**Background**
Fabricators of tanks, gearbox housings and machine frames lose time and weld quality when seams must be welded overhead or on a slope. They need a floor-standing welding positioner: a powered round table that turns and tilts the clamped work, so each seam can be welded flat. It works indoors for a full shift, among spatter and grinding dust.

**Goals**
- Carry 1,300 kg level and 900 kg at any tilt, with the load's centre up to 270 mm from the table face and 270 mm off its axis.
- Tilt from level through at least 120°, and reach vertical within 45 s.
- Turn without end at any speed from 0.15 to 1 rpm, by hand or foot control.
- Hold the load wherever it stands when a control is released or power fails.
- Return 500 A of welding current at 35% duty without harming bearings or earth wires.

**Constraints**
- Clamps use 16 mm T-slots and stand on circles from 400 to 800 mm. Customers' chucks take six M14 screws on a 160 mm circle.
- Table face no higher than 1,200 mm when level.
- Footprint within 1,800 x 1,400 mm with hand control, without foot control or work.
- Mass up to 1,400 kg; moved by crane.
- Supply: 415 V three-phase, 16 A.
- Any flat top that invites a foot must carry a 100 kg person.
- 150 machines a year, at a works cost below £10,000 each.
- Drives and bearings replaceable from trade stock.

We are a medium-sized machinery maker with welding, machining, sheet-metal, painting and electrical shops. Regular suppliers offer castings, forgings, gears, heat treatment, plating, mouldings, rubber, electronics and power transmission.

The designer's answer:

**1. What an off-centre load asks for**

I rate the machine at 1,000 kg tilted and 1,500 kg level, with the centre 305 mm from face and axis. That leaves room for a badly placed load.

- Tilt: the face lies 290 mm from the tilt axis, so the arm is √(595² + 305²) = 669 mm. 1,000 kg gives 6.56 kN m. Table and cradle add an estimated 0.58, making 7.1 kN m.
- Rotation, with the table vertical: 1,000 x 9.81 x 0.305 = 3.0 kN m.

**2. Where the tilt axis goes**

A yoke could put the axis in the table face. At the brief's limits that cuts the load moment from 5.5 to 3.4 kN m. But its cheeks must stand outside the 1,000 mm table, and with bearings, lifting eyes and hand control the machine grows to at least 1,440 mm wide. The arms also block long work.

I put a box-shaped cradle under the table instead. Its trunnions run in UCP216 pillow blocks, 1,010 mm apart and 769 mm above the floor. The table face comes to 1,059 mm.

The table is wider than the 990 mm between the side plates. Each plate therefore ends in a 45° slope under its bearing, inside the path of the table's underside, which passes 255 mm from the axis.

**3. Tilting without a giant gearbox**

- A worm box directly on the trunnion would have to give 6.1 kN m at the brief's limits. The 130 size gives about 1.76.
- A cylinder on a 300 mm crank has only about half that lever at the ends of 120°, so it needs some 40 kN. It also brings a power pack and oil near sparks.

A gear sector multiplies the torque by six: module 6, with 126 teeth to the full circle and a 21-tooth pinion. The reducer then gives 7,140 / 6 / 0.96 = 1,240 N m. With worm stages of 15 and 40, a 1,400 rpm motor tilts at 2.33° a second.

The teeth push with 20 kN. The pinion's middle lies 167 mm from the reducer's middle, so a spherical roller bearing stands beside it, at 113.5 mm. It takes 20 x 167 / 113.5, or about 30 kN, against 125 kN static.

Two jack screws push each pillow block up its slope. One millimetre of travel closes the gear centres by 0.36 mm, so backlash is easy to set.

**4. When the tilt jams**

Worms lock only at rest, so both motors have spring-set brakes. Limit switches stop the tilt at 0 and 135°, and steel stops lie 2° beyond.

A clutch on the reducer's first wheel slips at 100 N m. That limits the tilt to about 11.75 kN m and the drive's force on a stop, 280 mm from the axis, to 42 kN. A full load leaning the same way adds up to 22 kN. The clutch sits ahead of the large worm, which holds the load as long as it stands still. A worn clutch would part a moving load from its brake, so the large worm needs a spring-set brake of its own before release. It must sit behind the clutch, as the cradle swings past the worm's other end. There it has 7,140 / 6 / 40 = 30 N m to hold, friction aside. Its size, seat and feed have still to be worked out, and so has its room: a deck beam passes 62 mm above the worm's axis.

**5. Turning slowly, with an open centre**

A coaxial reducer would need 2.4 kN m at the brief's limits, above the same box's rating, and its shaft would block the table's bore. I set the drive beside the spindle, with a 25:96 gear pair.

The reducer has the same ratio and size as the tilt's. It is larger than this axis needs, but one size for both serves cost and spares. An inverter runs the 0.75 kW motor up to 2,765 rpm: 2,765 / 2,304 = 1.2 rpm at the table.

The C45 spindle runs in tapered bearings 32022 and 32020. With the table vertical, the upper one carries about 32 kN from the load alone.

**6. A table for clamps and current**

The table is grey iron GJL-300, 35 mm thick with a hub 82 mm deep. Cut from plate, it would start as an 82 mm disc, most of it turned to chips. At 150 a year a sand casting pays for its pattern.

Six slots serve either three clamps at 120° or four at 90°. Their bolts reach circles from 344 to 888 mm.

Current must not return through the rolling bearings. Four sprung brushes run on the table's underside, outside the slots. Each is 25 x 32 mm and rated at 150 A. A copper bar and a 120 mm² cable lead to an insulated brass stud on the frame. Laminate and bushes separate the brush gear from the cradle.

**7. A frame that leaves the front open**

Two 20 mm S235 side plates stand on S355 tubes of 60 x 80 x 8 mm. A welded frame suits this volume and cost: plates need programs, not tools. I estimate 4.3 kN m in each rail at the plate's front edge, or 116 MPa.

The tilt drive sits on a shelf between the plates and the 600 mm cabinet hangs behind. A 3 mm tread plate covers the cabinet and most of the drive. It looks like a step, so a frame of 40 x 25 mm tube stiffens it.

The whole machine's centre of mass lies 240 mm behind the tilt axis. Front lifting eyes on the side plates would lie another 39 mm back, and the machine would tip forward when hung from all four. So the front pair stands on the rails at the front cross tube, 500 mm ahead of the centre of mass.

**8. Stopping and starting**

The emergency stop drops the main contactor, and both brakes set. Only the reset button restores power. The tilt runs while its button is held. The treadles also run only while held; the rotation buttons latch until halt or a treadle is pressed.

**How the pieces are made**

- Plates and guards: laser-cut, the thickest flame-cut, the tread plate punched; bent or rolled where needed. Bends stay simple and weld edges open.
- Tubes and bars: sawn square, but for the rails' sloping noses.
- Bearing pads and shelf seat: milled after the frame is welded, since welding moves them.
- Cradle: welded, stress-relieved, then bored for the spindle's bearings, and both trunnions finished in line.
- Sector and table gear: C45 teeth, hobbed and induction hardened.
- Pinions and their shafts: 42CrMo4; pinions hobbed and nitrided, shafts turned and ground.
- Bought: reducers, motors, bearings, seals, brushes, switchgear, foot switch.

**Order of assembly**

1. Weld the frame, machine its seats, paint, stencil the lifting rule beside each eye.
2. Build the tilt drive on its base. Grind shims until the shaft slides freely through bearing housing and reducer. Lower it onto the shelf.
3. Fit rotation drive, bearings and spindle to the cradle, then sector, cams and pillow blocks.
4. Hoist the cradle in, set backlash, tighten. Fit limit switches.
5. Fit brush gear, lay the welding return, fit the table, close the covers and gear guard.
6. Hang the cabinet, fit its panel and the controls, wire, then fit the deck.

**Check against the brief**

- Load: met by calculation for the drives' torque only. Tilt is rated 10.1 kN m against 7.1 (1,500 kg level asks 1,500 x 9.81 x 0.305 = 4.5), rotation 4.1 against 3.0. Reducer torques and efficiencies must be confirmed with the supplier. So must the rotation pinion's push of 3.0 / 0.288 / cos 20° = 11 kN, 164 mm from its reducer's middle with no bearing beside it. Fatigue of the rails' welds at the side plates has still to be worked out.
- Tilt: met, 135°; vertical in 90 / 2.33 = 39 s.
- Rotation: met, 0.1 to 1.2 rpm.
- Holding: missed until the large worm has its own brake. Friction aside, the load asks 3,000 / 2,304 = 1.3 N m of the rotation motor's 8 N m spring-set brake, and 7,140 / 3,600 = 2.0 N m of the tilt motor's, whose size must be settled with the order. But the tilt's can't hold it through a worn clutch; to be tested at full load.
- Welding current: brushes rated 600 A together; cable heating to be tested. The return is insulated from cradle and frame, which spares bearings and earth wires unless the welding set's output is earthed. The manual must forbid that, and the insulation is to be measured.
- Clamps and chucks: met, with 16 mm slots and six M14 on 160 mm.
- Face height: met, 1,059 mm.
- Footprint: met, about 1,610 x 1,270 mm including the hand control, and about 1,670 mm long while the table tilts.
- Mass: met, about 1,250 kg by a sum of the pieces.
- Supply: met, about 5 A behind a 10 A breaker.
- Person on the deck: to be tested. I estimate 6.4 mm of sag under 1,500 N beside the notch.
- Trade stock: met for the rotation reducer, motors and bearings; not for the tilt reducer, whose clutch is an option to order and whose large worm needs a longer shaft for the brake. The buyer must say before release whether that reducer may come to order.
- Cost: not costed; pieces and labour must be priced against the £10,000 before release. The shared reducer size and welded plate serve it.
- Full shift among spatter and dust: not shown. Seals, guards and a gasketed cabinet are drawn; motor heat, and dust in brush gear, sector teeth and cabinet, are to be tested.

The model does not yet show the changes needed before release: it still lacks the large worm's own brake and longer shaft, and has stops not yet worked out for 66 kN.

Weak spots:

- The machine may hang from its four eyes only under a spreader, 1,200 mm wide and at least 2.5 m above the feet. Without one the slings press on the table, and under a lower one the front slings rub on the trunnions' ends. The stencil beside each eye says so, but riggers must heed it.
- The stops depend on the clutch, whose slip needs a yearly check. Their strength with a full load leaning on them is still to be tested before release. First the dogs, their welds and the pedestal must be worked out for 42 + 22 + 2 = 66 kN, the last 2 from table and cradle.
- The rotation reducer has six of its eight flange bolts; the table gear covers the other two. Whether six are enough under the pinion's push must be worked out and agreed with the supplier.

design.py (build123d, millimetres) builds the pieces and their assembly, and ends with product, the parts list, where each made piece names the folder of its shop programs. Its other words: bodies: what moves as one, the first standing still; joins: how the copies of a body hold; joints: a tree, each at 0 in the pose drawn; stops: copies that meet at the end of a range; couples: gears, screws, belts and cables; followers: pushed along until they touch; order: each copy with the way it comes from, and how far; show: about six seconds of the product at work; beside: lies by the product; carries: the load of its use; yearly: how many are made in a year; spec: the ratings, loads, sizes and flows of such a product; drives: what moves each axis; tools: tool points with their payload; harnesses: wires and cables with their ends, holds and runs, cut to length. Part 1 of 7:

FILE: design.py
"""Tilting rotary welding positioner: 1000 mm table, 1500 kg level, 1000 kg vertical."""
from collections import namedtuple
from functools import cache
from math import acos, atan2, cos, degrees, hypot, pi, radians, sin, sqrt, tan

from build123d import *


# ---------------------------------------------------------------- main sizes
TABLE_D, TABLE_HEIGHT, TABLE_T = 1000, 1059, 35
AXIS_Z = 769  # the tilt axis, along y at x = 0
TILT_RANGE, OVERTRAVEL = 135, 2  # between the limit switches, and on from each to its steel stop
TILT_STOPS = (-OVERTRAVEL, TILT_RANGE + OVERTRAVEL)
TABLE_TURN = -26
PLAY = 0.02  # off the diameter of a shaft that slides into its seat
SPIGOT_PLAY = 0.1  # off the diameter of a large spigot that centres a bolted piece
WELD_PLAY = 0.4  # on the diameter, between a cut hole and what is welded into it
GRIP = 0.03  # on the diameter of a bearing ring that is pressed home
SHRINK_FIT = 0.07  # on the diameter of a pinion's seat, H7/u6
SEAT_DEPTH, SKIM = 2, 1  # milled out of a welded plate where the tilt drive sits, and where the sector does
DOWEL_D, DOWEL_L, DOWEL_SEAT, KNOCK_OUT = 16, 45, 15, 8  # a dowel stops on a step, and is driven out from behind

# ---------------------------------------------------------------- frame
REAR_X, NOSE_X, DECK_Z = -885, 505, 805
SIDE_Y, SIDE_T = 505, 20  # middle of the side plates, rails and pillow blocks
SIDE_IN, SIDE_OUT = SIDE_Y - SIDE_T / 2, SIDE_Y + SIDE_T / 2
TUBE_W, TUBE_H, TUBE_R = 60, 80, 10
RAIL_WALL, CROSS_WALL = 8, 4  # each rail bears 4.3 kN m at the side plate's front edge
CAP_T, NOSE_CHAMFER = 4, 32
TUBE_VENT = 6  # lets the air out while a tube is welded shut
FOOT_L, FOOT_W, FOOT_T = 92, 115, 15
FOOT_HOLE_PITCH, FOOT_HOLE_OUT, ANCHOR_D, LEVELLER_D, LEVELLER_L = 42, 62, 14, 20, 20
FOOT_XS = (REAR_X + FOOT_L / 2, -233, NOSE_X - FOOT_L / 2)
RAIL_L, RAIL_TOP, RAIL_IN = NOSE_X - REAR_X - 2 * CAP_T, FOOT_T + TUBE_H, SIDE_Y - TUBE_W / 2
RAIL_Z = FOOT_T + TUBE_H / 2
CROSS_XS = (REAR_X + CAP_T + TUBE_H / 2, -340, -40, 260)
KNEE_X, KNEE_Z = -188, 312
WINDOW_XS, WINDOW_Z, WINDOW_L, WINDOW_H = (-548, -299), 442, 134, 66
EARTH_HOLE = (-292, 185)
STIFFENER_W, STIFFENER_H = 15, 40
WALL_T = 8  # rear wall
WALL_BUSH = (-405, 160)  # y and z where the tilt motor's cable enters the frame
# The four eyes lift the whole machine, whose centre of mass lies at x = -240, under a spreader 1200 wide and 2500 above the feet.
# The rear pair is welded to the side plates, the front pair to the flat of the rails' outer sides.
EYE_T, EYE_R, EYE_HOLE, EYE_DROP = 15, 45, 50, 83
EYES = ((-724, SIDE_OUT, 755), (CROSS_XS[-1], SIDE_Y + TUBE_W / 2, FOOT_T + TUBE_R + EYE_DROP))  # x, y and z of a rear and a front one
NAME_PLATE, NAME_L, NAME_H, NAME_T, NAME_PITCH = (-495, 721), 214, 84, 1, 198

SLOPE = 45  # of the bearing pads
PAD_FROM, PAD_TO, PAD_W, PAD_T = -160, 203, 90, 30  # along the slope, from the foot of the axis
STOP_T, STOP_H, JACK_PITCH, JACK_H, JACK_L = 25, 32, 44, 16, 60

DECK_T, DECK_HOLE, DECK_REAR_X, DECK_NEAR_X, DECK_FAR_X = 3, 9, -1094, -433, -538
NOTCH_X, NOTCH_NEAR_Y, NOTCH_FAR_Y = -712, -114, 120
DECK_SCREWS = ((-861, -SIDE_Y), (-446, -SIDE_Y), (-861, SIDE_Y), (-574, SIDE_Y))
TREAD_PITCH, TREAD_L, TREAD_W, TREAD_H = (42, 45), 24, 5, 1
# A frame of tubes under the tread plate carries a person; its two beams end at the stiffeners, its bearers lie in the rear wall
BEARER_W, BEARER_H, BEARER_WALL, BEARER_R, BEARER_PLAY = 40, 25, 2.5, 5, 2
BEAM_XS, BEAM_END, BEARER_YS = (-1030, -740), SIDE_IN - STIFFENER_W - BEARER_PLAY, (-140, 190)
DECK_TUBES = {"Deck beam": 2 * BEAM_END, "Long bearer": BEAM_XS[1] - BEAM_XS[0] - BEARER_W, "Short bearer": 140,
              "Near rung": BEAM_END + BEARER_YS[0] - BEARER_W / 2, "Far rung": BEAM_END - BEARER_YS[1] - BEARER_W / 2}

SHELF_Z, SHELF_T, SHELF_L, SHELF_NECK = 385, 25, 300, 200
BAY_X, BAY_FAR_Y, BRIDGE_W = -160, 105, 42  # the rotation motor hangs into a bay of the shelf
BRIDGE_X = BAY_X - BRIDGE_W
RIB_XS, RIB_T, RIB_H, RIB_DIP = (-90, 30), 10, 65, 40  # from the shelf's middle

# Pillow blocks: bore, axis height, length, bolt pitch, width, foot height, slot, housing radius and width,
# insert's outside, outer ring's width, inner ring's outside, length and short side, set screw
Pillow = namedtuple("Pillow", "bore h l pitch w foot slot r ring_w od outer_w collar inner_w short screw")
UCP216 = Pillow(80, 88.9, 292, 232, 78, 35, 25, 86, 52, 140, 33, 100, 82.6, 33.3, 12)
PILLOW_SCREW_ANGLES, PILLOW_SCREW_IN, SOLE_RELIEF = (135, 255), 10, 6
NIPPLE_ANGLE, NIPPLE_THREAD, NIPPLE_THREAD_L = 45, 6, 8
PAD_TOP, PAD_BOTTOM = -UCP216.h, -UCP216.h - PAD_T
PAD_MID = PAD_TOP - PAD_T / 2
SHOULDER_X = (PAD_BOTTOM - (DECK_Z - AXIS_Z) * cos(radians(SLOPE))) / sin(radians(SLOPE))  # where the slope meets the deck

# ---------------------------------------------------------------- drives
MODULE, PRESSURE_ANGLE, BACKLASH, HOB_TIP_R = 6, 20, 0.2, 1.2
SECTOR_TEETH = 126
TILT_TEETH, TILT_SHIFT = 21, 0.5  # the profile shift, in modules, thickens the pinion's roots
GEAR_TEETH, TURN_TEETH = 96, 25
GEAR_W, PINION_W = 50, 60
TILT_STAGES, TURN_STAGES = (15, 40), (15, 40)  # ratios of the small and the large worm box
CLUTCH_TORQUE = 100  # N m at which the tilt reducer's first wheel slips on its shaft; the rated lift takes 61, and 77 with cold oil
TILT_RPM, TURN_RPM = 1400, 1390  # at 50 Hz
TURN_TOP_RPM = 2765  # at 96 Hz; wired in delta, the motor keeps its torque up to 87 Hz

# Worm boxes: centre distance, length, axis to foot, axis to top, width, wall, foot holes along and across, hole,
# hollow shaft's bore, outside and length, flange, flange face, spigot, bolt circle, its thread and first hole, wheel and worm radius
WormBox = namedtuple("WormBox", "a l foot top w wall along across hole bore hub hub_l flange face spigot circle thread first wheel worm")
BOX_130 = WormBox(130, 292, 147.5, 187.5, 155, 15.5, 200, 120, 16, 45, 70, 170, 246, 81, 180, 215, 12, 22.5, 104, 25.5)
BOX_063 = WormBox(63, 144, 72, 102, 103, 8, 100, 85, 8.5, 25, 40, 112, 110, 53, 80, 95, 8, 0, 48, 14.5)
BOX_PITCH, MOTOR_SEAT = 250, 95  # large box's axis to the small box's middle, and that box's axis to the motor
B5_FLANGE, B5_CIRCLE, B5_SPIGOT, B5_SPIGOT_H, B5_T = 200, 165, 130, 3.5, 12
Motor = namedtuple("Motor", "d l cowl shaft shaft_l key key_top rotor gland_side glands")
MOTOR_80 = Motor(158, 295, 125, 19, 40, 6, 12, 70, -1, (-14, 14))  # with a brake under the cowl
MOTOR_90 = Motor(176, 320, 135, 24, 50, 8, 15, 80, 1, (0,))  # with a brake under the cowl
MOTOR_NECK, MOTOR_BOX_Z, MOTOR_BOX, MOTOR_BOX_H, MOTOR_GLAND, ROTOR_Z, ROTOR_L = 48, 100, 90, 48, 18, 70, 80

KEY_W, KEY_H, KEY_SINK, KEY_HUB, KEY_R = 14, 9, 5.5, 3.8, 0.5  # parallel keys for shafts of 45 and 50
LONG_KEY, SHORT_KEY, SHAFT_THREAD, SHAFT_THREAD_L = 160, 56, 16, 28
PINION_BORE, KEY_ANGLES = 50, (0, 180)  # shrunk on at 200 C, a pinion grips with 1.8 kN m at least; two keys back that up
END_WASHER_D, END_WASHER_HOLE, END_WASHER_T, SHAFT_SHORT = 64, 17, 8, 2  # the shaft ends short of the hubs, so the washers clamp them

BASE_REAR, BASE_T, BASE_NEAR_Y, BASE_FAR_Y = -156, 32, -465, -122
BASE_Z = SHELF_Z - SEAT_DEPTH + BASE_T
SHELF_SEAT_YS = (BASE_NEAR_Y - 3, BASE_FAR_Y + 15)
REDUCER_PAD_L, REDUCER_PAD_W, REDUCER_PAD_H, SHIM_W, SHIM_T = 280, 50, 23, 36, 2  # under the tilt box's feet
BOX_LIFT = REDUCER_PAD_H + SHIM_T
SHAFT_RISE, SHAFT_AHEAD = BOX_LIFT + BOX_130.foot, 12  # the tilt pinion's axis, above the drive base and ahead of the shelf's middle
TILT_CENTRES = MODULE * ((SECTOR_TEETH + TILT_TEETH) / 2 + TILT_SHIFT)
TILT_Z = BASE_Z + SHAFT_RISE
TILT_X, TILT_Y = -sqrt(TILT_CENTRES**2 - (AXIS_Z - TILT_Z) ** 2), -271
SHELF_X = TILT_X - SHAFT_AHEAD
SCALLOP_AT, SCALLOP_R = (SHAFT_AHEAD - BOX_PITCH, TILT_Y + BOX_063.a), 100  # base and shelf give way to the tilt motor
BASE_BOLTS, BASE_HOLE = [(x, y) for x in (-124, 124) for y in (-440, -147)], 18
BASE_DOWELS = ((-130, -372), (70, -147))  # take the teeth's 14 kN along the shelf
TILT_ANGLE = degrees(atan2(TILT_Z - AXIS_Z, TILT_X))
STEADY_BEARING = (55, 100, 31)  # beside the tilt pinion; it bears 30 kN of its static 125
COLLAR_D, COLLAR_L, PEDESTAL_L, PEDESTAL_H, PEDESTAL_T, PEDESTAL_GAP = 64, 8, 200, 200, 40, 6  # the gap is to the pinion
SHROUD_R, SHROUD_W, SHROUD_GAPE, SHROUD_LIP = 78, 84, 60, 20  # the tilt pinion's guard
SHROUD_PLATE_R, SHROUD_TAB_W, SHROUD_TAB_L, SHROUD_SCREWS = 88, 100, 114, ((-35, -102), (35, -102))
STAY_T, STAY_R, STAY_W, STAY_BACK, STAY_SCREW_PITCH, STAY_HOLE = 8, 10, 160, 60, 100, 11
STAY_X = BOX_130.l / 2 + STAY_R  # from the tilt pinion's axis
BASE_FRONT = SHAFT_AHEAD + STAY_X

# ---------------------------------------------------------------- cradle, heights from the tilt axis
CRADLE_Y, CHEEK_T, CRADLE_TOP, TOP_T, CRADLE_BOTTOM = 425, 20, 110, 20, -195
CHEEK_IN, TOP_UNDER = CRADLE_Y - CHEEK_T, CRADLE_TOP - TOP_T
CRADLE_REAR, CRADLE_FRONT, CRADLE_HEEL, CRADLE_KINK = -250, 280, 150, 55
FRONT_LEAN = degrees(atan2(CRADLE_FRONT - CRADLE_HEEL, TOP_UNDER - CRADLE_BOTTOM))
WEB_X, WEB_T, FLOOR_W, FLOOR_T, BULKHEAD_Y, BULKHEAD_COPE = 108, 10, 240, 10, 120, 15
WEB_H = TOP_UNDER - CRADLE_BOTTOM - FLOOR_T
HATCH_L, HATCH_W, HATCH_Y, SLING_Y = 176, 124, 245, 387
EAR_R = 135
FRONT_T, FRONT_L, FRONT_SCREWS = 2, 280, (15, 145, 265)
FRONT_HOLES = [(s, y * (CRADLE_Y - CHEEK_T / 2)) for s in FRONT_SCREWS for y in (-1, 1)]
TRUNNION_SPIGOT, TRUNNION_SEAT, TRUNNION_END = 90, 100, 575

SECTOR_T, SECTOR_HUB_R, SECTOR_EDGE, RIM_R = 30, 80, -38, 336
SECTOR_Y, SECTOR_SEAT_R = 2 * SKIM - CRADLE_Y - SECTOR_T / 2, 248
PEDESTAL_Y = SECTOR_Y + PINION_W / 2 + PEDESTAL_GAP
DOG_X, DOG_L, DOG_H, DOG_REACH, DOG_DROPS = 280, 60, 40, 60, (0, 28)  # the stops behind the sector, so far under its edge
HORN_X = 140  # the tip of the pedestal's horn, on which they land
SECTOR_HOLE, SECTOR_HOLE_D = (169, -135), 60
SECTOR_BOLTS = [(s * x, z) for s in (-1, 1) for x, z in ((103, -115), (72, -165), (40, -115))]
SECTOR_DOWELS, SECTOR_SINK = ((-30, -165), (30, -165)), 11
END_PLATE_L, END_PLATE_T = 54, 6
DIAL_R, DIAL_FLAT, DIAL_T, DIAL_STEP, DIAL_THREAD, DIAL_THREAD_L = 61, 25, 2, 5, 6, 14
TICK_R, DIAL_TICKS = DIAL_R - 2, [(270 - SLOPE + tilt, 6 if tilt % 15 else 11) for tilt in range(0, TILT_RANGE + 1, DIAL_STEP)]
POINTER_T, POINTER_W = 1.5, 12

CAM_R, LOBE_R, CAM_T, LOBE_DWELL, LOBE_FOOT = 66, 76, 15, 8, 32  # the last two are half angles
CAM_SCREW_ANGLES = (135, 225)
LIMIT_W, LIMIT_T, LIMIT_L, LIMIT_PITCH, LIMIT_REACH = 40, 16, 50, 25, 31  # compact roller switch
LIMIT_YS = [SIDE_Y - PAD_W / 2 - LIMIT_T * k for k in (1.5, 0.5)]
LIMIT_HEAD = 7.5  # the case ends so far above its screws
LIMIT_TAIL = LIMIT_HEAD - LIMIT_L
LIMIT_ROLLER_R, LIMIT_TRIP, LIMIT_TRAVEL = 6, 1.8, 5  # the lobe presses the plunger 3.1
CARRIER_L, CARRIER_LEG, CARRIER_T, CARRIER_SCREWS = 84, 30, 4, ((-32, 19), (32, 19))  # the angle that holds both switches
RECESS_L, RECESS_W = 100, 9  # its room in the far pad's side

TURN_CENTRES = MODULE * (GEAR_TEETH + TURN_TEETH) / 2
TURN_Y, DRIVE_PAD_T = 242, 20
TURN_X, TURN_Z = -sqrt(TURN_CENTRES**2 - TURN_Y**2), TOP_UNDER - DRIVE_PAD_T - BOX_130.face
TURN_ANGLE = degrees(atan2(TURN_Y, TURN_X))

# Spindle, bearings and seals (bore, outside, width)
HOUSING_D, HOUSING_TOP, HOUSING_BOTTOM = 200, 120, -203
GREASE_Z, GREASE_WAY_L, GREASE_ACCESS = 50, 25, 30  # a nipple feeds the room between the bearings, through the rear web
UPPER_BEARING, UPPER_Z = (110, 170, 38), 62
LOWER_BEARING, LOWER_Z = (100, 150, 32), -128
UPPER_SEAL, LOWER_SEAL = (130, 170, 12), (80, 100, 10)
LOCKNUT_D, LOCKNUT_T, TAB_WASHER_T = 130, 18, 2
NUT_Z, NUT_THREAD_L, NUT_PITCH, SHOULDER_R = LOWER_Z - LOWER_BEARING[2], 25, 2, 2
TAB_SLOT_Z, TAB_SLOT_L, TAB_SLOT_W, TAB_SLOT_H = NUT_Z - 16, 44, 12, 4
END_COVER_T, END_SPIGOT_H, END_COVER_CIRCLE, END_NIPPLE_R = 14, 4, 176, 62
GEAR_Z, GEAR_WEB, GEAR_BORE, GEAR_RIM, GEAR_HOLE_D, GEAR_HOLE_CIRCLE = 128, 20, 140, 30, 80, 380
FLANGE_Z, FLANGE_D, FLANGE_T, SPIGOT_D, SPIGOT_H = GEAR_Z + GEAR_W, 250, 30, 100, 22  # the spigot centres the table before its pins enter
TABLE_DOWEL_L, TABLE_DOWEL_CIRCLE, TABLE_DOWEL_SINK = 60, 180, 18  # spring pins carry the torque from gear to table

TABLE_FACE = TABLE_HEIGHT - AXIS_Z
TABLE_UNDER = TABLE_FACE - TABLE_T
TABLE_BORE, TABLE_CIRCLE, TABLE_BOLT_SINK = 50, 220, 16
CHUCK_CIRCLE, CHUCK_THREAD, CHUCK_THREAD_L = 160, 14, 28
HUB_R, HUB_FLARE, HUB_H = FLANGE_D / 2 + 5, 10, TABLE_FACE - FLANGE_Z - FLANGE_T
GROOVE_RS, GROOVE_W, GROOVE_H = range(150, 451, 50), 3, 1
SLOT_ANGLES, SLOT_FROM, SLOT_TO = (0, 90, 180, 210, 270, 330), 164, 452  # for three or four clamps
SLOT_W, SLOT_HEAD_W, SLOT_HEAD_H = 16, 27, 11  # T-slot 16, open below

GUARD_R, GUARD_NOSE_R, GUARD_T, GUARD_LIFT, GUARD_H = 299, 93, 2, 3, 110
LID_BORE, LID_GREASE_HOLE = 2 * (HUB_R + HUB_FLARE), 8
SEAM_PLAY, SEAM_BACK, SEAM_LUG_Z, SEAM_LEAD, FLOOR_TONGUE = 0.5, 50, 80, 20, 90  # the guard parts into a near and a far half
GUARD_ARCS = (((0, 0), GUARD_R), ((TURN_X, TURN_Y), GUARD_NOSE_R), ((-395, 15), 30))  # middle and radius: round gear, pinion, and the corner over the small worm box
TAB_W, TAB_L, TAB_H, TAB_T, TAB_HOLE = 40, 24, 30, 3, 15
TABS_BELOW = ((0, -63), (0, 63), (1, TURN_ANGLE))  # arc, and angle on it

BRUSH_X, BRUSH_YS, BRUSH = 472, (-99, -33, 33, 99), (25, 32, 60)
HOLDER_BACK, HOLDER_SCREW_Z, SPRING_SEAT, SPRING_L = 32, -30, -68, 33
BRACKET_W, BRACKET_T, ARM_T, BAR_L, BAR_T, BAR_PITCH = 230, 8, 12, 340, 10, 300
INSULATOR_T = 3
BRACKET_X = CRADLE_FRONT + INSULATOR_T
BRACKET_FACE, BRACKET_RISE, GUSSET_L, GUSSET_H = BRUSH_X - HOLDER_BACK - BRACKET_X, TABLE_UNDER - CRADLE_TOP, 120, 100
BUS_X, BUS_Y, BUS_W, BUS_L, BUS_T, STUD_Y = 97, 20, 40, 190, 10, 95  # the copper bar under the bracket's arm
SHUNT_AT, SHUNT_YS, SHUNT_CLIP_X = (-8.5, 11.5), (-60, -20, 20, 60), 143  # a shunt's place on its brush and on the bar
FORK_X, FORK_Z, FORK_R, FORK_GAP, FORK_T, FORK_BARREL = 30, -138, 10, 13, 1.5, (12, 7, 14)  # a lead's terminal, from the brush's heel
STUD_D, STUD_FLATS, STUD_COLLAR, STUD_INNER, STUD_OUTER, STUD_THREAD_LS = 16, 41, 16, 28, 80, (23, 48)  # the frame stud and its two stems
STUD_NUT, STUD_WASHER, STUD_SPRING, RETURN_LUG_T = (STUD_D, 24, 14.8), (17, 40, 6), (17, 39, 4), 4  # the conical washers are drawn pressed flat
LOCK_PLATE, LOCK_FLOOR, LOCK_SLOT, LOCK_SCREWS = (64, 100, 12), 4, STUD_FLATS + 0.3, ((0, -40), (0, 40))
Bush = namedtuple("Bush", "bore hole length flange t")
BRACKET_BUSH, STUD_BUSH = Bush(8.2, 11, 9.5, 18, 2), Bush(16.5, 22, 19, 40, 4)  # they insulate

# Cables and what holds them
LIMIT_CABLE, MOTOR_CABLE, HEAVY_CABLE, CONDUIT_D, RETURN_CABLE = 6, 8, 10, 19, 17
SCREENED_CABLES, SCREENED_CABLE, CABLE_PAIR = ("rotation", "brake"), 7.5, 16  # to the rotation motor, and both in one clip
CLIP_WALL, CLIP_TAB, CLIP_T, CLIP_PAD, MOUNT_W, MOUNT_H = 1.5, 9, 2, (30, 50, 20), 20, 5
Clip = namedtuple("Clip", "at turn d")  # its screw on a face, the way that the cable runs, the cable
WALL_CLIPS = {"tilt": Clip((-392, 385), 90, MOTOR_CABLE), "conduit 1": Clip((345, 240), 30, CONDUIT_D)}
CONDUIT_STEP = (140, 30)
PLATE_CLIPS = {**{f"conduit {n + 2}": Clip((-760 + n * CONDUIT_STEP[0], 370 + n * CONDUIT_STEP[1]), 12, CONDUIT_D) for n in range(4)},
               "conduit 6": Clip((-230, 520), SLOPE, CONDUIT_D)}
SHELF_CLIPS = {"bridge": Clip((-165, 112), 45, CABLE_PAIR), "bay": Clip((-70, 150), 0, CABLE_PAIR), "shelf": Clip((20, 150), 0, CABLE_PAIR)}
PAD_CLIPS = {"pad": Clip((-320, 290), 35, RETURN_CABLE)}
FLOOR_CLIPS = {"rotation": Clip((-70, -150), 180, CABLE_PAIR), "return": Clip((-70, -370), 180, RETURN_CABLE)}  # seen from below
ARM_CLIPS = {f"shunt {n}": Clip((SHUNT_CLIP_X, -y - MOTOR_CABLE / 2 - CLIP_TAB), 0, MOTOR_CABLE) for n, y in enumerate(SHUNT_YS, 1)}  # likewise
GROMMET_AT, GROMMET_HOLE, GROMMET_BORE, GROMMET_LIP = (50, 100), 40, 32, 3  # the welding return's way through the front cover
WEB_PASSAGE, RETURN_THREAD, WEB_BUSH_BORE, WEB_BUSH_H = (280, -125), 32, 25, 5  # and straight through both webs, under the far hand hole
RAMP_W, RAMP_T, RAMP_R, RAMP_FOOT, RAMP_LAP, RAMP_TIES = 40, 3, 4, 35, 30, (95, 235)  # the rotation cable's way up to the shelf
RAMP_KNEE, RAMP_Y = (-846, 165), 45
CABLE_STAY_W, CABLE_STAY_OUT, CABLE_STAY_H, CABLE_STAY_TIES = 150, 116, 128, ((-10, 114), (65, 114))

# ---------------------------------------------------------------- controls
SHEET_T = 1.5
CABINET, CABINET_DEPTH, CABINET_Z, CABINET_LIP = 600, 172, 468, 22
DOOR_GAP, DOOR_DEPTH, OPENING, OPENING_R = 3, 18, CABINET - 2 * CABINET_LIP, 5
GASKET_IN, GASKET_W, GASKET_T, GASKET_R = OPENING + 10, 10, 4, 8  # soft PU foam, 7 kPa at the quarter by which the latch squeezes it
DOOR_FACE = CABINET_DEPTH + DOOR_GAP + DOOR_DEPTH
HINGE_D, HINGE_L, HINGE_BACK, HINGE_YS, LATCH_X = 12, 30, 7, (-220, 220), 260
LATCH_GRIP, LATCH_T = CABINET_DEPTH - SHEET_T - DOOR_FACE, 4
FAN, FAN_T, FAN_PITCH, GRILLE_T = 120, 38, 105, 7
VENT_DEPTH, FAN_Y, INLET_Y = 85, 155, -120
ISOLATOR_Y, ISOLATOR_BODY, ISOLATOR_PITCH, ISOLATOR_ENTRY = 170, (50, 64, 55), 14, 30
SERVICE_Y, SERVICE_BODY = 20, (30, 40, 45)  # the key switch that bridges the door switch
# Inside the cabinet, x to the right and y up as seen from the door
PANEL_L, PANEL_H, PANEL_Y, PANEL_T = 500, 500, 25, 3
SPACER_D, SPACER_WALL, SPACER_L = 18, 4, 9.5
STUD_FLANGE_D, STUD_FLANGE_T = 14, 1.5  # of the weld studs
PANEL_Z = SHEET_T + STUD_FLANGE_T + SPACER_L + PANEL_T
PANEL_STUDS, PANEL_STUD_L = [(x, PANEL_Y + y) for x in (-237, 237) for y in (-215, 215)], 25
CABINET_SCREWS = [(x, y) for x in (-266, 266) for y in (-200, 235)]  # beside the panel, into the rear wall
DUCT_W, DUCT_H, DUCT_WALL, DUCT_SLOT, DUCT_PITCH, DUCT_L = 25, 60, 1.5, 8, 12.5, 450
DUCT_YS, RISER_L, CONTROL_RISER_X, POWER_RISER_X = {"top": 260, "middle": 85, "bottom": -90}, 150, -212.5, 112.5
CONTROL_LEVEL, POWER_LEVEL = PANEL_Z + 14, PANEL_Z + 40  # of the wires in the ducts
ROW_YS = [DUCT_YS["middle"] + s * (RISER_L + DUCT_W) / 2 for s in (1, -1)]
RISER_XS, MIDDLE_DUCT_L = (CONTROL_RISER_X, POWER_RISER_X), POWER_RISER_X - CONTROL_RISER_X + DUCT_W
DIN_W, DIN_H, DIN_SCREW_IN = 35, 7.5, 10
Rail = namedtuple("Rail", "x y length")
SWITCH_RAIL, DRIVE_RAIL, TERMINAL_RAIL, RELAY_RAIL = DIN_RAILS = Rail(-50, ROW_YS[0], 290), Rail(188, 130, 120), Rail(0, -155, 420), Rail(-172, ROW_YS[1], 105)
Unit = namedtuple("Unit", "w h d poles")
MAIN_BREAKER, CONTROL_BREAKER, PROTECTOR = Unit(54, 85, 68, 3), Unit(36, 85, 68, 2), Unit(45, 80, 68, 3)
CONTACTOR, SUPPLY, INVERTER = Unit(45, 77, 93, 5), Unit(32, 125, 102, 5), Unit(72, 142, 132, 4)
TILT_CONTACTOR, INTERLOCK = CONTACTOR._replace(poles=6), Unit(10, 46, 80, 0)
INTERLOCK_X, INTERLOCK_PEG, INTERLOCK_PEGS = 45, (8, 10, 5), (20, 60)
SAFETY_RELAY, MONITOR = Unit(45, 85, 90, 8), Unit(22.5, 85, 90, 4)
SHORT_STRIP, LONG_STRIP, PENDANT_STRIP = [Unit(6.2 * ways, 48, 40, ways) for ways in (4, 12, 16)]
NOSE, SHOULDER, ENTRY_UNDER, SIGNAL_ENTRY = 0.3, 0.7, 12, (-15, 10)  # shares of a unit's height and depth; where wires enter
BRAKE_ENTRY_XS = (6, 12)  # the inverter's relay contact
TERMINAL_XS = {"end": -188, "level": -148, "mains": 105, "tilt": 140, "pedal": 180, "brake": -22, "rotation": 79.5}
SWITCHGEAR = {
    "Main breaker-1": (SWITCH_RAIL, -165, MAIN_BREAKER), "Control breaker-1": (SWITCH_RAIL, -118, CONTROL_BREAKER), "Motor protector-1": (SWITCH_RAIL, -76, PROTECTOR),
    "Main contactor-1": (SWITCH_RAIL, -29, CONTACTOR),
    **{f"Tilt contactor-{n}": (SWITCH_RAIL, INTERLOCK_X + s * (INTERLOCK.w + TILT_CONTACTOR.w) / 2, TILT_CONTACTOR) for n, s in ((1, -1), (2, 1))},
    "Power supply-1": (DRIVE_RAIL, 146, SUPPLY), "Inverter-1": (DRIVE_RAIL, 210, INVERTER),
    "Phase relay-1": (RELAY_RAIL, -208, MONITOR), "Current relay-1": (RELAY_RAIL, -183, MONITOR), "Safety relay-1": (RELAY_RAIL, -145, SAFETY_RELAY),
    "Pendant terminals-1": (TERMINAL_RAIL, -85, PENDANT_STRIP), "Earth bar-1": (TERMINAL_RAIL, 29, LONG_STRIP),
    **{f"Terminal block-{n}": (TERMINAL_RAIL, x, SHORT_STRIP) for n, x in enumerate(TERMINAL_XS.values(), 1)},
}
TIE_BAR_Y, TIE_BAR_L, TIE_BAR_W, TIE_BAR_H, TIE_BAR_T, TIE_BAR_FOOT = -215, 420, 18, 20, 2, 22
TIE_XS, TIE_SLOT, TIE_SLOT_PITCH = [*TERMINAL_XS.values(), SWITCHGEAR["Pendant terminals-1"][1]], (3, 6), 12
TIE_BAR_HOLES = [(s * (TIE_BAR_L / 2 + TIE_BAR_FOOT - 8), 0) for s in (-1, 1)]
BOARD, BOARD_L, BOARD_W, BOARD_T, BOARD_LIFT = (-2.5 * DUCT_PITCH, ROW_YS[1]), 160, 90, 1.6, 10
BOARD_HOLES = [(x * (BOARD_L / 2 - 5), y * (BOARD_W / 2 - 5)) for x in (-1, 0, 1) for y in (-1, 1)]
BOARD_Z, BOARD_STRIP_X = PANEL_Z - PANEL_T + BOARD_LIFT, 3 * DUCT_PITCH
BOARD_STRIPS = {  # the board's terminal strips: middle of the mouth, nets
    "J1": ((-BOARD_STRIP_X, BOARD_W / 2), "+24V 0V SUPPLY 0V"),
    "J2": ((BOARD_STRIP_X, BOARD_W / 2), "0V +24V IDLE UP_OK DOWN_OK SAFE"),
    "J3": ((-BOARD_STRIP_X, -BOARD_W / 2), "WATCH SHUT SAFE HOLD FWD REV UP DOWN 0V +10V SPEED AGND"),
    "J4": ((BOARD_STRIP_X, -BOARD_W / 2), "DOWN DOWN_OK UP UP_OK +24V JOG_FWD JOG_REV SHUT WATCH"),
    "J5": ((BOARD_L / 2, DUCT_PITCH / 2), "+10V SETPOINT AGND COM RUN_FWD RUN_REV"),
}
PLATE_EARTH, FRAME_EARTH, WALL_EARTH, DOOR_EARTH = (-238, -140), (-272, -140), (120, -250), (-250, -100)
EARTH_STUD_L, LUG_T = 12, 1
DOOR_SWITCH_X, DOOR_PRESS, SWITCH_BRACKET_T = 256, 3, 2
DOOR_SWITCH_Z = DOOR_FACE - SHEET_T - LIMIT_REACH + DOOR_PRESS
GLAND_THREAD, GLAND_PITCH, GLAND_SPIGOT, GLAND_ROOM = 16, 1.5, 8, 36
SIDE_GLANDS = {"tilt": (-210, 139), "mains": (-278, 112), "pedal": (-245, 58)}  # height and depth on the near wall
FLOOR_GLAND = (-85, 40)  # the pendant's
BACK_GLANDS = {name: (x, -272) for name, x in (("rotation", -25), ("brake", -55), ("level", TERMINAL_XS["level"]), ("end", TERMINAL_XS["end"]))}
FLOOR_MOUNTS = {"mains": ((190, 68), 20), "tilt": ((210, 120), 20)}  # tie mounts: place and turn
TIE_TAB_AT, TIE_TAB_W, TIE_TAB_FOOT = (240, -264, 50), 20, 22  # holds the pedal's cable

PENDANT_X, PENDANT_Z, PENDANT_W, PENDANT_H, PENDANT_DEPTH, PENDANT_LIP, FACE_T = -855, 568, 150, 220, 88, 16, 2
FACE_SCREWS = [(x * (PENDANT_W / 2 - 9), y * (PENDANT_H / 2 - 9)) for x in (-1, 1) for y in (-1, 1)]
BUTTON_PITCH, BUTTON_ROWS, KNOB_AT = 39, (32, -18, -66), (14, 77)
KNOB_TICK_R, KNOB_TICK_L, KNOB_TICKS = 21.5, 5, range(-45, 226, 27)
BUTTONS = {"forward": (-1, 0), "halt": (0, 0), "reverse": (1, 0), "tilt up": (-1, 1), "reset": (0, 1), "tilt down": (1, 1), "stop": (-1, 2)}
BUTTON_AT = {name: (column * BUTTON_PITCH, BUTTON_ROWS[row]) for name, (column, row) in BUTTONS.items()}
DEVICE_D, DEVICE_HOLE, DEVICE_L, BEZEL_D, BEZEL_H, BUTTON_STROKE = 22, 22.5, 42, 29, 12, 4
HANDLE_PITCH, HANDLE_REACH, HANDLE_BAR, HANDLE_W, HANDLE_Y, HANDLE_DEPTH = 120, 38, 14, 24, 18, 48
HOOK_Z, HOOK_T, HOOK_L, HOOK_H, HOOK_PITCH, HOOK_DROP, TONGUE_W = 723, 3, 60, 22, 46, 20, 12
HANGER_OUT, HANGER_T = 8, 2
PENDANT_EARTH_X, PENDANT_MOUNT = 45, (20, 5)
REST_W, REST_H, REST_T = REAR_X - PENDANT_X + PENDANT_W / 2, PENDANT_H - 10, 8
HANK_Y, HANK_Z, HANK_R, HANK_DROP, HANK_TURNS = -400, 545, 60, 140, 4  # the pedal's spare lead hangs behind the rear wall
HANK_HOOK_W, HANK_HOOK_L, HANK_HOOK_H = 20, 85, 30

PEDAL_AT, PEDAL_TURN = (-1284, -673), 20
PEDAL_W, PEDAL_L, PEDAL_T, HOOD_W, HOOD_H, HOOD_WALL = 156, 182, 6, 220, 92, 4
HOOD_FRONT, HOOD_STEP, HOOD_SCREWS, PEDAL_HOUSING_H = 22, 125, ((-72, 146), (72, 146)), 48
TREADLE_X, TREADLE_W, TREADLE_L, TREADLE_Z, TREADLE_SWING = 45, 60, 128, 24, 5.8
PEDAL_GLAND = (-25, 25)

# ---------------------------------------------------------------- fasteners, by thread
PITCH = {3: 0.5, 4: 0.7, 5: 0.8, 6: 1, 8: 1.25, 10: 1.5, 12: 1.75, 14: 2, 16: 2, 20: 2.5}
CAP_HEAD = {5: (8.5, 4), 6: (10, 5), 8: (13, 6), 10: (16, 8), 12: (18, 10), 20: (30, 17)}  # head, key
HEX_HEAD = {10: (16, 6.4), 12: (18, 7.5), 14: (21, 8.8), 16: (24, 10)}  # across flats, height
PAN_HEAD = {3: (5.6, 2.4), 3.5: (6.6, 2.9), 4: (8, 3.1)}
M12_CLEAR, M12_SINK_D, M12_SINK = 13.5, 20, 13  # hole and counterbore of a cap screw
LOCK_WASHER = {4: (4.3, 8, 1), 6: (6.4, 11, 1), 8: (8.1, 12.7, 2), 12: (13, 19.5, 2.5), 16: (17, 25.4, 3), 20: (20.2, 30.6, 4.5)}
WASHER = {5: (5.3, 15, 1.2), 6: (6.4, 18, 1.6), 8: (8.4, 16, 1.6), 16: (17, 30, 3), 20: (21, 37, 3)}

UP, DOWN, NEAR, FAR, FRONT, REAR = (0, 0, 1), (0, 0, -1), (0, -1, 0), (0, 1, 0), (1, 0, 0), (-1, 0, 0)
ON, UNDER = (Align.CENTER, Align.CENTER, Align.MIN), (Align.CENTER, Align.CENTER, Align.MAX)


# ================================================================ features
def polar(r, angle):
    return r * cos(radians(angle)), r * sin(radians(angle))


def circle_of(d, count, start=0):
    return [polar(d / 2, start + 360 * k / count) for k in range(count)]


def square_of(pitch):
    return [(x * pitch / 2, y * pitch / 2) for x in (-1, 1) for y in (-1, 1)]


def facing(point, way):
    """A place whose z points that way."""
    return Location(Plane(point, z_dir=way))


def outline(corners):
    """A sketch through corners (u, v), rounded where they are (u, v, radius)."""
    with BuildSketch() as sketch:
        Polygon(*[c[:2] for c in corners], align=None)
        for u, v, radius in (c for c in corners if len(c) == 3):
            fillet(sketch.vertices().sort_by_distance((u, v, 0))[0], radius)
    return sketch.sketch


def bent(middle, t, r):
    """The section of a sheet of thickness t along a middle line, with bends of inside radius r."""
    points = [Vector(*p) for p in middle]
    ways = [(b - a).normalized() for a, b in zip(points, points[1:])]
    sides = {1: [], -1: []}
    for point, before, after in zip(points, [ways[0], *ways], [*ways, ways[-1]]):
        mitre, turn = Vector(UP).cross(before + after) / (1 + before.dot(after)), before.cross(after).Z
        for side, corners in sides.items():
            corner = point + mitre * (side * t / 2)
            corners.append((corner.X, corner.Y, r if turn * side > 0 else r + t) if abs(turn) > 1e-6 else (corner.X, corner.Y))
    return outline(sides[-1] + sides[1][::-1])


def turned(corners, plane=Plane.XZ, axis=Axis.Z, mode=Mode.ADD):
    """Revolves a half section (radius, height)."""
    revolve(plane * outline(corners), axis, mode=mode)


def rod(d, start, end, plane=Plane.XY, at=(0, 0), mode=Mode.ADD):
    """A cylinder along the plane's normal."""
    with Locations(Location(plane) * Pos(*at, min(start, end))):
        Cylinder(d / 2, abs(end - start), align=ON, mode=mode)


def block(xs, ys, zs, mode=Mode.ADD):
    with Locations((min(xs), min(ys), min(zs))):
        Box(*(abs(b - a) for a, b in (xs, ys, zs)), align=Align.MIN, mode=mode)


def drill(face, places, d, depth):
    """Holes into a face."""
    with Locations(*[Location(face) * Pos(*place) for place in places]):
        Cylinder(d / 2, depth, align=UNDER, mode=Mode.SUBTRACT)


def tap(face, places, d, depth):
    """Blind threads, drilled three pitches deeper."""
    drill(face, places, d, depth)
    drill(face, places, round(d - PITCH[d], 1), depth + 3 * PITCH[d])


def dowel_seats(face, places, t):
    drill(face, places, DOWEL_D, DOWEL_SEAT)
    drill(face, places, KNOCK_OUT, t)


def screws_of(clips):
    return [clip.at for clip in clips.values()]


def tie_slots(places, t):
    """A pair of slots at each place, for a tie round a cable that runs along its y."""
    with Locations(*[place * Pos(s * TIE_SLOT_PITCH / 2, 0) for place in places for s in (-1, 1)]):
        Box(*TIE_SLOT, t, align=UNDER, mode=Mode.SUBTRACT)


def hexagon(across_flats, start, end, mode=Mode.ADD):
    with BuildSketch(Plane.XY.offset(start)) as section:
        RegularPolygon(across_flats / 2, 6, major_radius=False)
    extrude(section.sketch, end - start, mode=mode)


def gear_outline(teeth, shift=0):
    """Involute spur teeth, one of them on +x."""
    pitch_r, pressure = MODULE * teeth / 2, radians(PRESSURE_ANGLE)
    base_r, root_r, tip_r = pitch_r * cos(pressure), pitch_r - (1.25 - shift) * MODULE, pitch_r + (1 + shift) * MODULE
    half_tooth, depth = (pi * MODULE / 2 - BACKLASH) / 2 + shift * MODULE * tan(pressure), pitch_r - root_r - HOB_TIP_R
    corner = half_tooth + depth * tan(pressure) + HOB_TIP_R / cos(pressure)
    root = []  # (radius, half angle) of the fillet that the hob's tip sweeps
    for swing in ((pi / 2 - pressure) * f for f in (0, 0.4, 0.65, 0.8, 0.92, 1)):
        across, out = depth * tan(swing) + HOB_TIP_R * sin(swing), pitch_r - depth - HOB_TIP_R * cos(swing)
        root.append((hypot(across, out), degrees((corner + depth * tan(swing)) / pitch_r - atan2(across, out))))
    radii = [root[-1][0] + (tip_r - root[-1][0]) * f for f in (0.15, 0.4, 0.7, 1)]
    at_base = half_tooth / pitch_r + tan(pressure) - pressure
    flank = [root[-1], *[(r, degrees(at_base - tan(acos(base_r / r)) + acos(base_r / r))) for r in radii]]
    foot, tip, step = root[0][1], flank[-1][1], 360 / teeth
    tooth = [Edge.make_spline([Vector(polar(r, side * half)) for r, half in curve]) for curve in (root, flank) for side in (-1, 1)]
    tooth.append(Edge.make_three_point_arc(polar(tip_r, -tip), (tip_r, 0), polar(tip_r, tip)))
    tooth.append(Edge.make_three_point_arc(polar(root_r, foot), polar(root_r, step / 2), polar(root_r, step - foot)))
    return Face(Wire([edge.rotate(Axis.Z, k * step) for k in range(teeth) for edge in tooth]))


def meshing(angle, wheel_teeth, pinion_teeth, wheel_turn=0):
    """How far a pinion that stands at that angle from its wheel is turned to mesh with it."""
    return angle + 180 + ((angle - wheel_turn) * wheel_teeth + 180) / pinion_teeth


def tray(length, width, height, side_lip=0):
    """A box folded from one sheet, open toward +z; the seams that shut its corners are left out"""
    t, bend = SHEET_T, 2 * SHEET_T

    def channel(span, lip):
        wall, top = span / 2 - t / 2, height - t / 2
        half = [(wall, t / 2), *([(wall, top), (span / 2 - lip, top)] if lip else [(wall, height)])]
        return bent([(-u, v) for u, v in half[::-1]] + half, t, t)

    extrude(Plane.XZ * channel(length, side_lip), width / 2 - bend, both=True)
    extrude(Plane.YZ * channel(width, 0), length / 2 - bend, both=True)
    for side in (-1, 1):  # the sides run on to close the corners
        block((side * length / 2, side * (length / 2 - t)), (t - width / 2, width / 2 - t), (bend + t, height - (bend + t if side_lip else 0)))


# ================================================================ where the modules lie
CRADLE = Pos(0, 0, AXIS_Z)
TABLE = CRADLE * Rot(0, 0, TABLE_TURN)
FLIP = Rot(180, 0, 0)
UPRIGHT = Location(Plane.XZ)  # a flat piece stood up, its z toward the viewer
NEAR_PAD, FAR_PAD = PADS = [Pos(0, side * SIDE_Y, AXIS_Z) * Rot(0, SLOPE, 0) for side in (-1, 1)]
TILT_BOX = Pos(TILT_X, TILT_Y, TILT_Z) * UPRIGHT
TURN_BOX = CRADLE * Pos(TURN_X, TURN_Y, TURN_Z) * Rot(0, 0, 90)
TILT_SMALL_BOX = TILT_BOX * Location(Plane((-BOX_PITCH, BOX_130.a, 0), x_dir=FAR, z_dir=REAR))
TURN_SMALL_BOX = TURN_BOX * Location(Plane((-BOX_PITCH, BOX_130.a, 0), x_dir=UP, z_dir=REAR))
MOTOR_FACE = Plane((-MOTOR_SEAT, BOX_063.a, 0), x_dir=FAR, z_dir=REAR)  # on the small box
FRONT_FACE = Plane((CRADLE_FRONT, 0, TOP_UNDER), x_dir=Vector(DOWN).rotate(Axis.Y, FRONT_LEAN), z_dir=Vector(FRONT).rotate(Axis.Y, FRONT_LEAN))
GUARD_TABS = [Pos(*GUARD_ARCS[arc][0]) * Rot(0, 0, angle) * Pos(GUARD_ARCS[arc][1] + GUARD_T, 0) for arc, angle in TABS_BELOW]
BRACKET = CRADLE * Pos(BRACKET_X, 0, CRADLE_TOP)
DOGS = [Pos(s * DOG_X, SECTOR_Y + SECTOR_T / 2, SECTOR_EDGE - drop - DOG_H) for s, drop in zip((-1, 1), DOG_DROPS)]  # on the cradle
WALL_INSIDE = Plane.YZ.offset(REAR_X + WALL_T)
RAMP_TIE_PLACES = [Pos(RAMP_KNEE[0], RAMP_Y, RAMP_KNEE[1]) * Rot(0, -45, 0) * Pos(along, 0, RAMP_T / 2) * Rot(0, 0, -90) for along in RAMP_TIES]
RAMP_WALL_SCREW, RAMP_SHELF_SCREW = (RAMP_Y, RAMP_KNEE[1] - RAMP_FOOT + 10), (BRIDGE_X + RAMP_LAP / 2, RAMP_Y)
STAY_TIE_PLACES = [Location(Plane((x, -RAMP_T / 2 - CABLE_STAY_OUT, -drop), x_dir=UP, z_dir=NEAR)) for x, drop in CABLE_STAY_TIES]
CABINET_BACK = Location(Plane((REAR_X, 0, CABINET_Z), x_dir=NEAR, z_dir=REAR))
NEAR_WALL = Plane((CABINET / 2, 0, 0), x_dir=FAR, z_dir=FRONT)  # in the cabinet: height, depth
FAR_WALL = Plane((-CABINET / 2, 0, 0), x_dir=UP, z_dir=REAR)  # depth, height
CABINET_FLOOR = Plane.XZ.offset(CABINET / 2)
PANEL = CABINET_BACK * Pos(0, 0, PANEL_Z)
LONG_DUCTS, MIDDLE_DUCT = [Pos(0, DUCT_YS[name]) for name in ("top", "bottom")], Pos(sum(RISER_XS) / 2, DUCT_YS["middle"])  # on the panel
RISERS = [Pos(x, ROW_YS[row]) * Rot(0, 0, 90) for x, row in ((CONTROL_RISER_X, 0), (POWER_RISER_X, 0), (POWER_RISER_X, 1))]
PENDANT = Pos(PENDANT_X, -SIDE_OUT, PENDANT_Z) * UPRIGHT
PENDANT_FLOOR = Plane.XZ.offset(PENDANT_H / 2)
PEDAL = Pos(*PEDAL_AT) * Rot(0, 0, PEDAL_TURN)


# ================================================================ frame
def tube_section(width, height, wall, r=TUBE_R):
    with BuildSketch() as section:
        RectangleRounded(width, height, r)
        RectangleRounded(width - 2 * wall, height - 2 * wall, r - wall, mode=Mode.SUBTRACT)
    return section.sketch


def make_rail():
    """Its origin is the middle of the chamfered nose's end."""
    top = TUBE_H / 2
    with BuildPart() as rail:
        extrude(Plane.YZ * tube_section(TUBE_W, TUBE_H, RAIL_WALL), -RAIL_L)
        side = outline([(-RAIL_L, -top), (0, -top), (0, top - NOSE_CHAMFER, CAP_T), (-NOSE_CHAMFER, top), (-RAIL_L, top)])
        extrude(Plane.XZ * side, TUBE_W, both=True, mode=Mode.INTERSECT)
        drill(Plane.YX.offset(top), [(0, -RAIL_L / 4)], TUBE_VENT, RAIL_WALL)
    return rail.part

def make_nose_cap():
    top, half = TUBE_H / 2, CAP_T / 2
    middle = [(half, -top), (half, top - NOSE_CHAMFER + half * tan(pi / 8)), (half / sqrt(2) - NOSE_CHAMFER + 3, top + half / sqrt(2) - 3)]
    with BuildPart() as cap:
        extrude(Plane.XZ * bent(middle, CAP_T, CAP_T), TUBE_W / 2 - 2, both=True)
    return cap.part


def make_tail_cap():
    with BuildPart() as cap:
        with BuildSketch():
            RectangleRounded(TUBE_W, TUBE_H, TUBE_R)
        extrude(amount=CAP_T)
    return cap.part


def make_cross_tube():
    with BuildPart() as tube:
        extrude(Plane.XZ * tube_section(TUBE_H, TUBE_W, CROSS_WALL), RAIL_IN, both=True)
        drill(Plane.YX.offset(TUBE_W / 2), [(0, 0)], TUBE_VENT, CROSS_WALL)
    return tube.part


def make_foot():
    """Lies under the rail, whose middle is at y = 0; an anchor hole and an M20 levelling thread."""
    with BuildPart() as foot:
        block((-FOOT_L / 2, FOOT_L / 2), (TUBE_W / 2 - FOOT_W, TUBE_W / 2), (0, FOOT_T))
        fillet(foot.edges().filter_by(Axis.Z), 2)
        drill(Plane.XY.offset(FOOT_T), [(-FOOT_HOLE_PITCH / 2, -FOOT_HOLE_OUT)], ANCHOR_D, FOOT_T)
        drill(Plane.XY.offset(FOOT_T), [(FOOT_HOLE_PITCH / 2, -FOOT_HOLE_OUT)], LEVELLER_D, FOOT_T)
    return foot.part


def under_pad(inward):
    """x and z of the side plate's slope, so far up from its lower end."""
    spot = (NEAR_PAD * Pos(PAD_TO - 3 - inward, 0, PAD_BOTTOM)).position
    return spot.X, spot.Z


def side_plate(side):
    """What both side plates have; they lie flat, y being the height above the floor."""
    shape = outline([(REAR_X, RAIL_TOP), (KNEE_X, RAIL_TOP), (KNEE_X, KNEE_Z), under_pad(0), (SHOULDER_X, DECK_Z), (REAR_X, DECK_Z)])
    extrude(shape, SIDE_T / 2, both=True)
    tap(Plane.ZX.offset(DECK_Z), [(0, x) for x, y in DECK_SCREWS if y * side > 0], 8, 16)


def make_near_side_plate():
    face = Plane.XY.offset(SIDE_T / 2)
    with BuildPart() as plate:
        side_plate(-1)
        drill(face, [EARTH_HOLE], 16, SIDE_T)  # M16 for bonding the frame
        with BuildSketch():  # windows to the drive base's bolts
            with Locations(*[(x, WINDOW_Z) for x in WINDOW_XS]):
                RectangleRounded(WINDOW_L, WINDOW_H, 10)
        extrude(amount=SIDE_T, both=True, mode=Mode.SUBTRACT)
        tap(face, [(PENDANT_X + s * HOOK_PITCH / 2, HOOK_Z) for s in (-1, 1)], 6, 12)
        tap(face, [(NAME_PLATE[0] + s * NAME_PITCH / 2, NAME_PLATE[1]) for s in (-1, 1)], 3, 8)
    return plate.part


def make_far_side_plate():
    with BuildPart() as plate:
        side_plate(1)
        drill(Plane.XY.offset(SIDE_T / 2), [EARTH_HOLE], STUD_BUSH.hole, SIDE_T)  # for the welding return's stud
        tap(Pos(*EARTH_HOLE, SIDE_T / 2), LOCK_SCREWS, 6, 12)
        tap(Plane.XY.offset(SIDE_T / 2), screws_of(PLATE_CLIPS), 6, 12)
    return plate.part


def make_stiffener():
    with BuildPart() as bar:
        Box(SHOULDER_X - REAR_X - WALL_T, STIFFENER_W, STIFFENER_H, align=(Align.MIN, Align.CENTER, Align.MAX))
    return bar.part


def make_knee_doubler():
    """Thickens the side plate's front edge."""
    back = KNEE_X - STIFFENER_H
    shape = [(back, RAIL_TOP), (KNEE_X, RAIL_TOP), (KNEE_X, KNEE_Z), under_pad(0), under_pad(STIFFENER_H), (back, KNEE_Z + STIFFENER_H * tan(pi / 8))]
    with BuildPart() as doubler:
        extrude(outline(shape), STIFFENER_W / 2, both=True)
    return doubler.part


def make_rear_wall():
    """Carries the deck's bearers in two notches, and the cabinet, whose origin it shares"""
    inside = Plane(CABINET_BACK.inverse() * Location(WALL_INSIDE))
    with BuildPart() as wall:
        block((-SIDE_IN, SIDE_IN), (RAIL_TOP - CABINET_Z, DECK_Z - CABINET_Z), (-WALL_T, 0))
        drill(Plane.XY, CABINET_SCREWS, 8, WALL_T)
        drill(Plane.XY, [FRAME_EARTH], 6, WALL_T)
        with BuildSketch():
            for one, other in (("level", "end"), ("rotation", "brake")):
                SlotCenterPoint((Vector(BACK_GLANDS[one]) + BACK_GLANDS[other]) / 2, BACK_GLANDS[other], GLAND_ROOM)
            with Locations(*[(-y, DECK_Z - CABINET_Z) for y in BEARER_YS]):
                RectangleRounded(BEARER_W + 2 * BEARER_PLAY, 2 * BEARER_H, BEARER_R)
        extrude(amount=-WALL_T, mode=Mode.SUBTRACT)
        drill(inside, [WALL_BUSH], GLAND_THREAD, WALL_T)
        drill(inside, [*screws_of(WALL_CLIPS), RAMP_WALL_SCREW], 6, WALL_T)
    return wall.part


def scalloped(corners):
    """An outline less the tilt motor's room."""
    with BuildSketch() as plan:
        add(outline(corners))
        with Locations(SCALLOP_AT):
            Circle(SCALLOP_R, mode=Mode.SUBTRACT)
    return plan.sketch


def shelf_outline():
    """It narrows where the brush gear swings in, and goes round between the two motors."""
    half, neck, far = SHELF_L / 2, SHELF_NECK - SHELF_L / 2, BAY_FAR_Y + BRIDGE_W
    return scalloped([(-half, -SIDE_IN), (half, -SIDE_IN), (half, BASE_FAR_Y, 5), (BAY_X, BASE_FAR_Y, 60), (BAY_X, BAY_FAR_Y, 40), (neck, BAY_FAR_Y, 5), (neck, SIDE_IN),
                      (-half, SIDE_IN), (-half, far, 20), (BRIDGE_X, far, 20), (BRIDGE_X, BASE_FAR_Y + BRIDGE_W, 40), (-half, BASE_FAR_Y - BRIDGE_W, 40)])


def make_shelf():
    """Carries the tilt drive on a milled seat"""
    seat = Plane.XY.offset(-SEAT_DEPTH)
    with BuildPart() as shelf:
        extrude(shelf_outline(), -SHELF_T)
        block((-SHELF_L, SHELF_L), SHELF_SEAT_YS, (-SEAT_DEPTH, 0), Mode.SUBTRACT)
        drill(seat, BASE_BOLTS, 16, SHELF_T)
        dowel_seats(seat, BASE_DOWELS, SHELF_T)
        tap(Plane.XY, [*screws_of(SHELF_CLIPS), RAMP_SHELF_SCREW], 6, 12)
    return shelf.part


def make_shelf_rib():
    """It dips under the rotation motor"""
    near, far, belly, run = BASE_FAR_Y, BAY_FAR_Y, -RIB_H - RIB_DIP, 4 * RIB_DIP
    shape = [(-SIDE_IN, -RIB_H), (near - run, -RIB_H), (near - RIB_DIP, belly), (far + RIB_DIP, belly), (far + run, -RIB_H), (SIDE_IN, -RIB_H),
             (SIDE_IN, 0), (far, 0), (far, -RIB_DIP, 25), (near, -RIB_DIP, 25), (near, 0), (-SIDE_IN, 0)]
    with BuildPart() as rib:
        extrude(Plane.YZ * outline(shape), RIB_T / 2, both=True)
    return rib.part


def make_cable_ramp():
    """Carries the rotation cable from the rear wall up to the shelf"""
    (knee, low), wall, high = RAMP_KNEE, REAR_X + WALL_T + RAMP_T / 2, SHELF_Z + RAMP_T / 2
    middle = [(wall, low - RAMP_FOOT), (wall, low), (knee, low), (knee + high - low, high), (SHELF_X + BRIDGE_X + RAMP_LAP, high)]
    with BuildPart() as ramp:
        extrude(Plane.XZ.offset(-RAMP_Y) * bent(middle, RAMP_T, RAMP_R), RAMP_W / 2, both=True)
        drill(WALL_INSIDE.offset(RAMP_T), [RAMP_WALL_SCREW], 6.6, RAMP_T)
        with BuildSketch(Plane((SHELF_X, 0, SHELF_Z))):  # takes up the weldment's tolerance
            with Locations(RAMP_SHELF_SCREW):
                SlotOverall(14, 6.6)
        extrude(amount=RAMP_T, mode=Mode.SUBTRACT)
        tie_slots(RAMP_TIE_PLACES, RAMP_T)
    return ramp.part
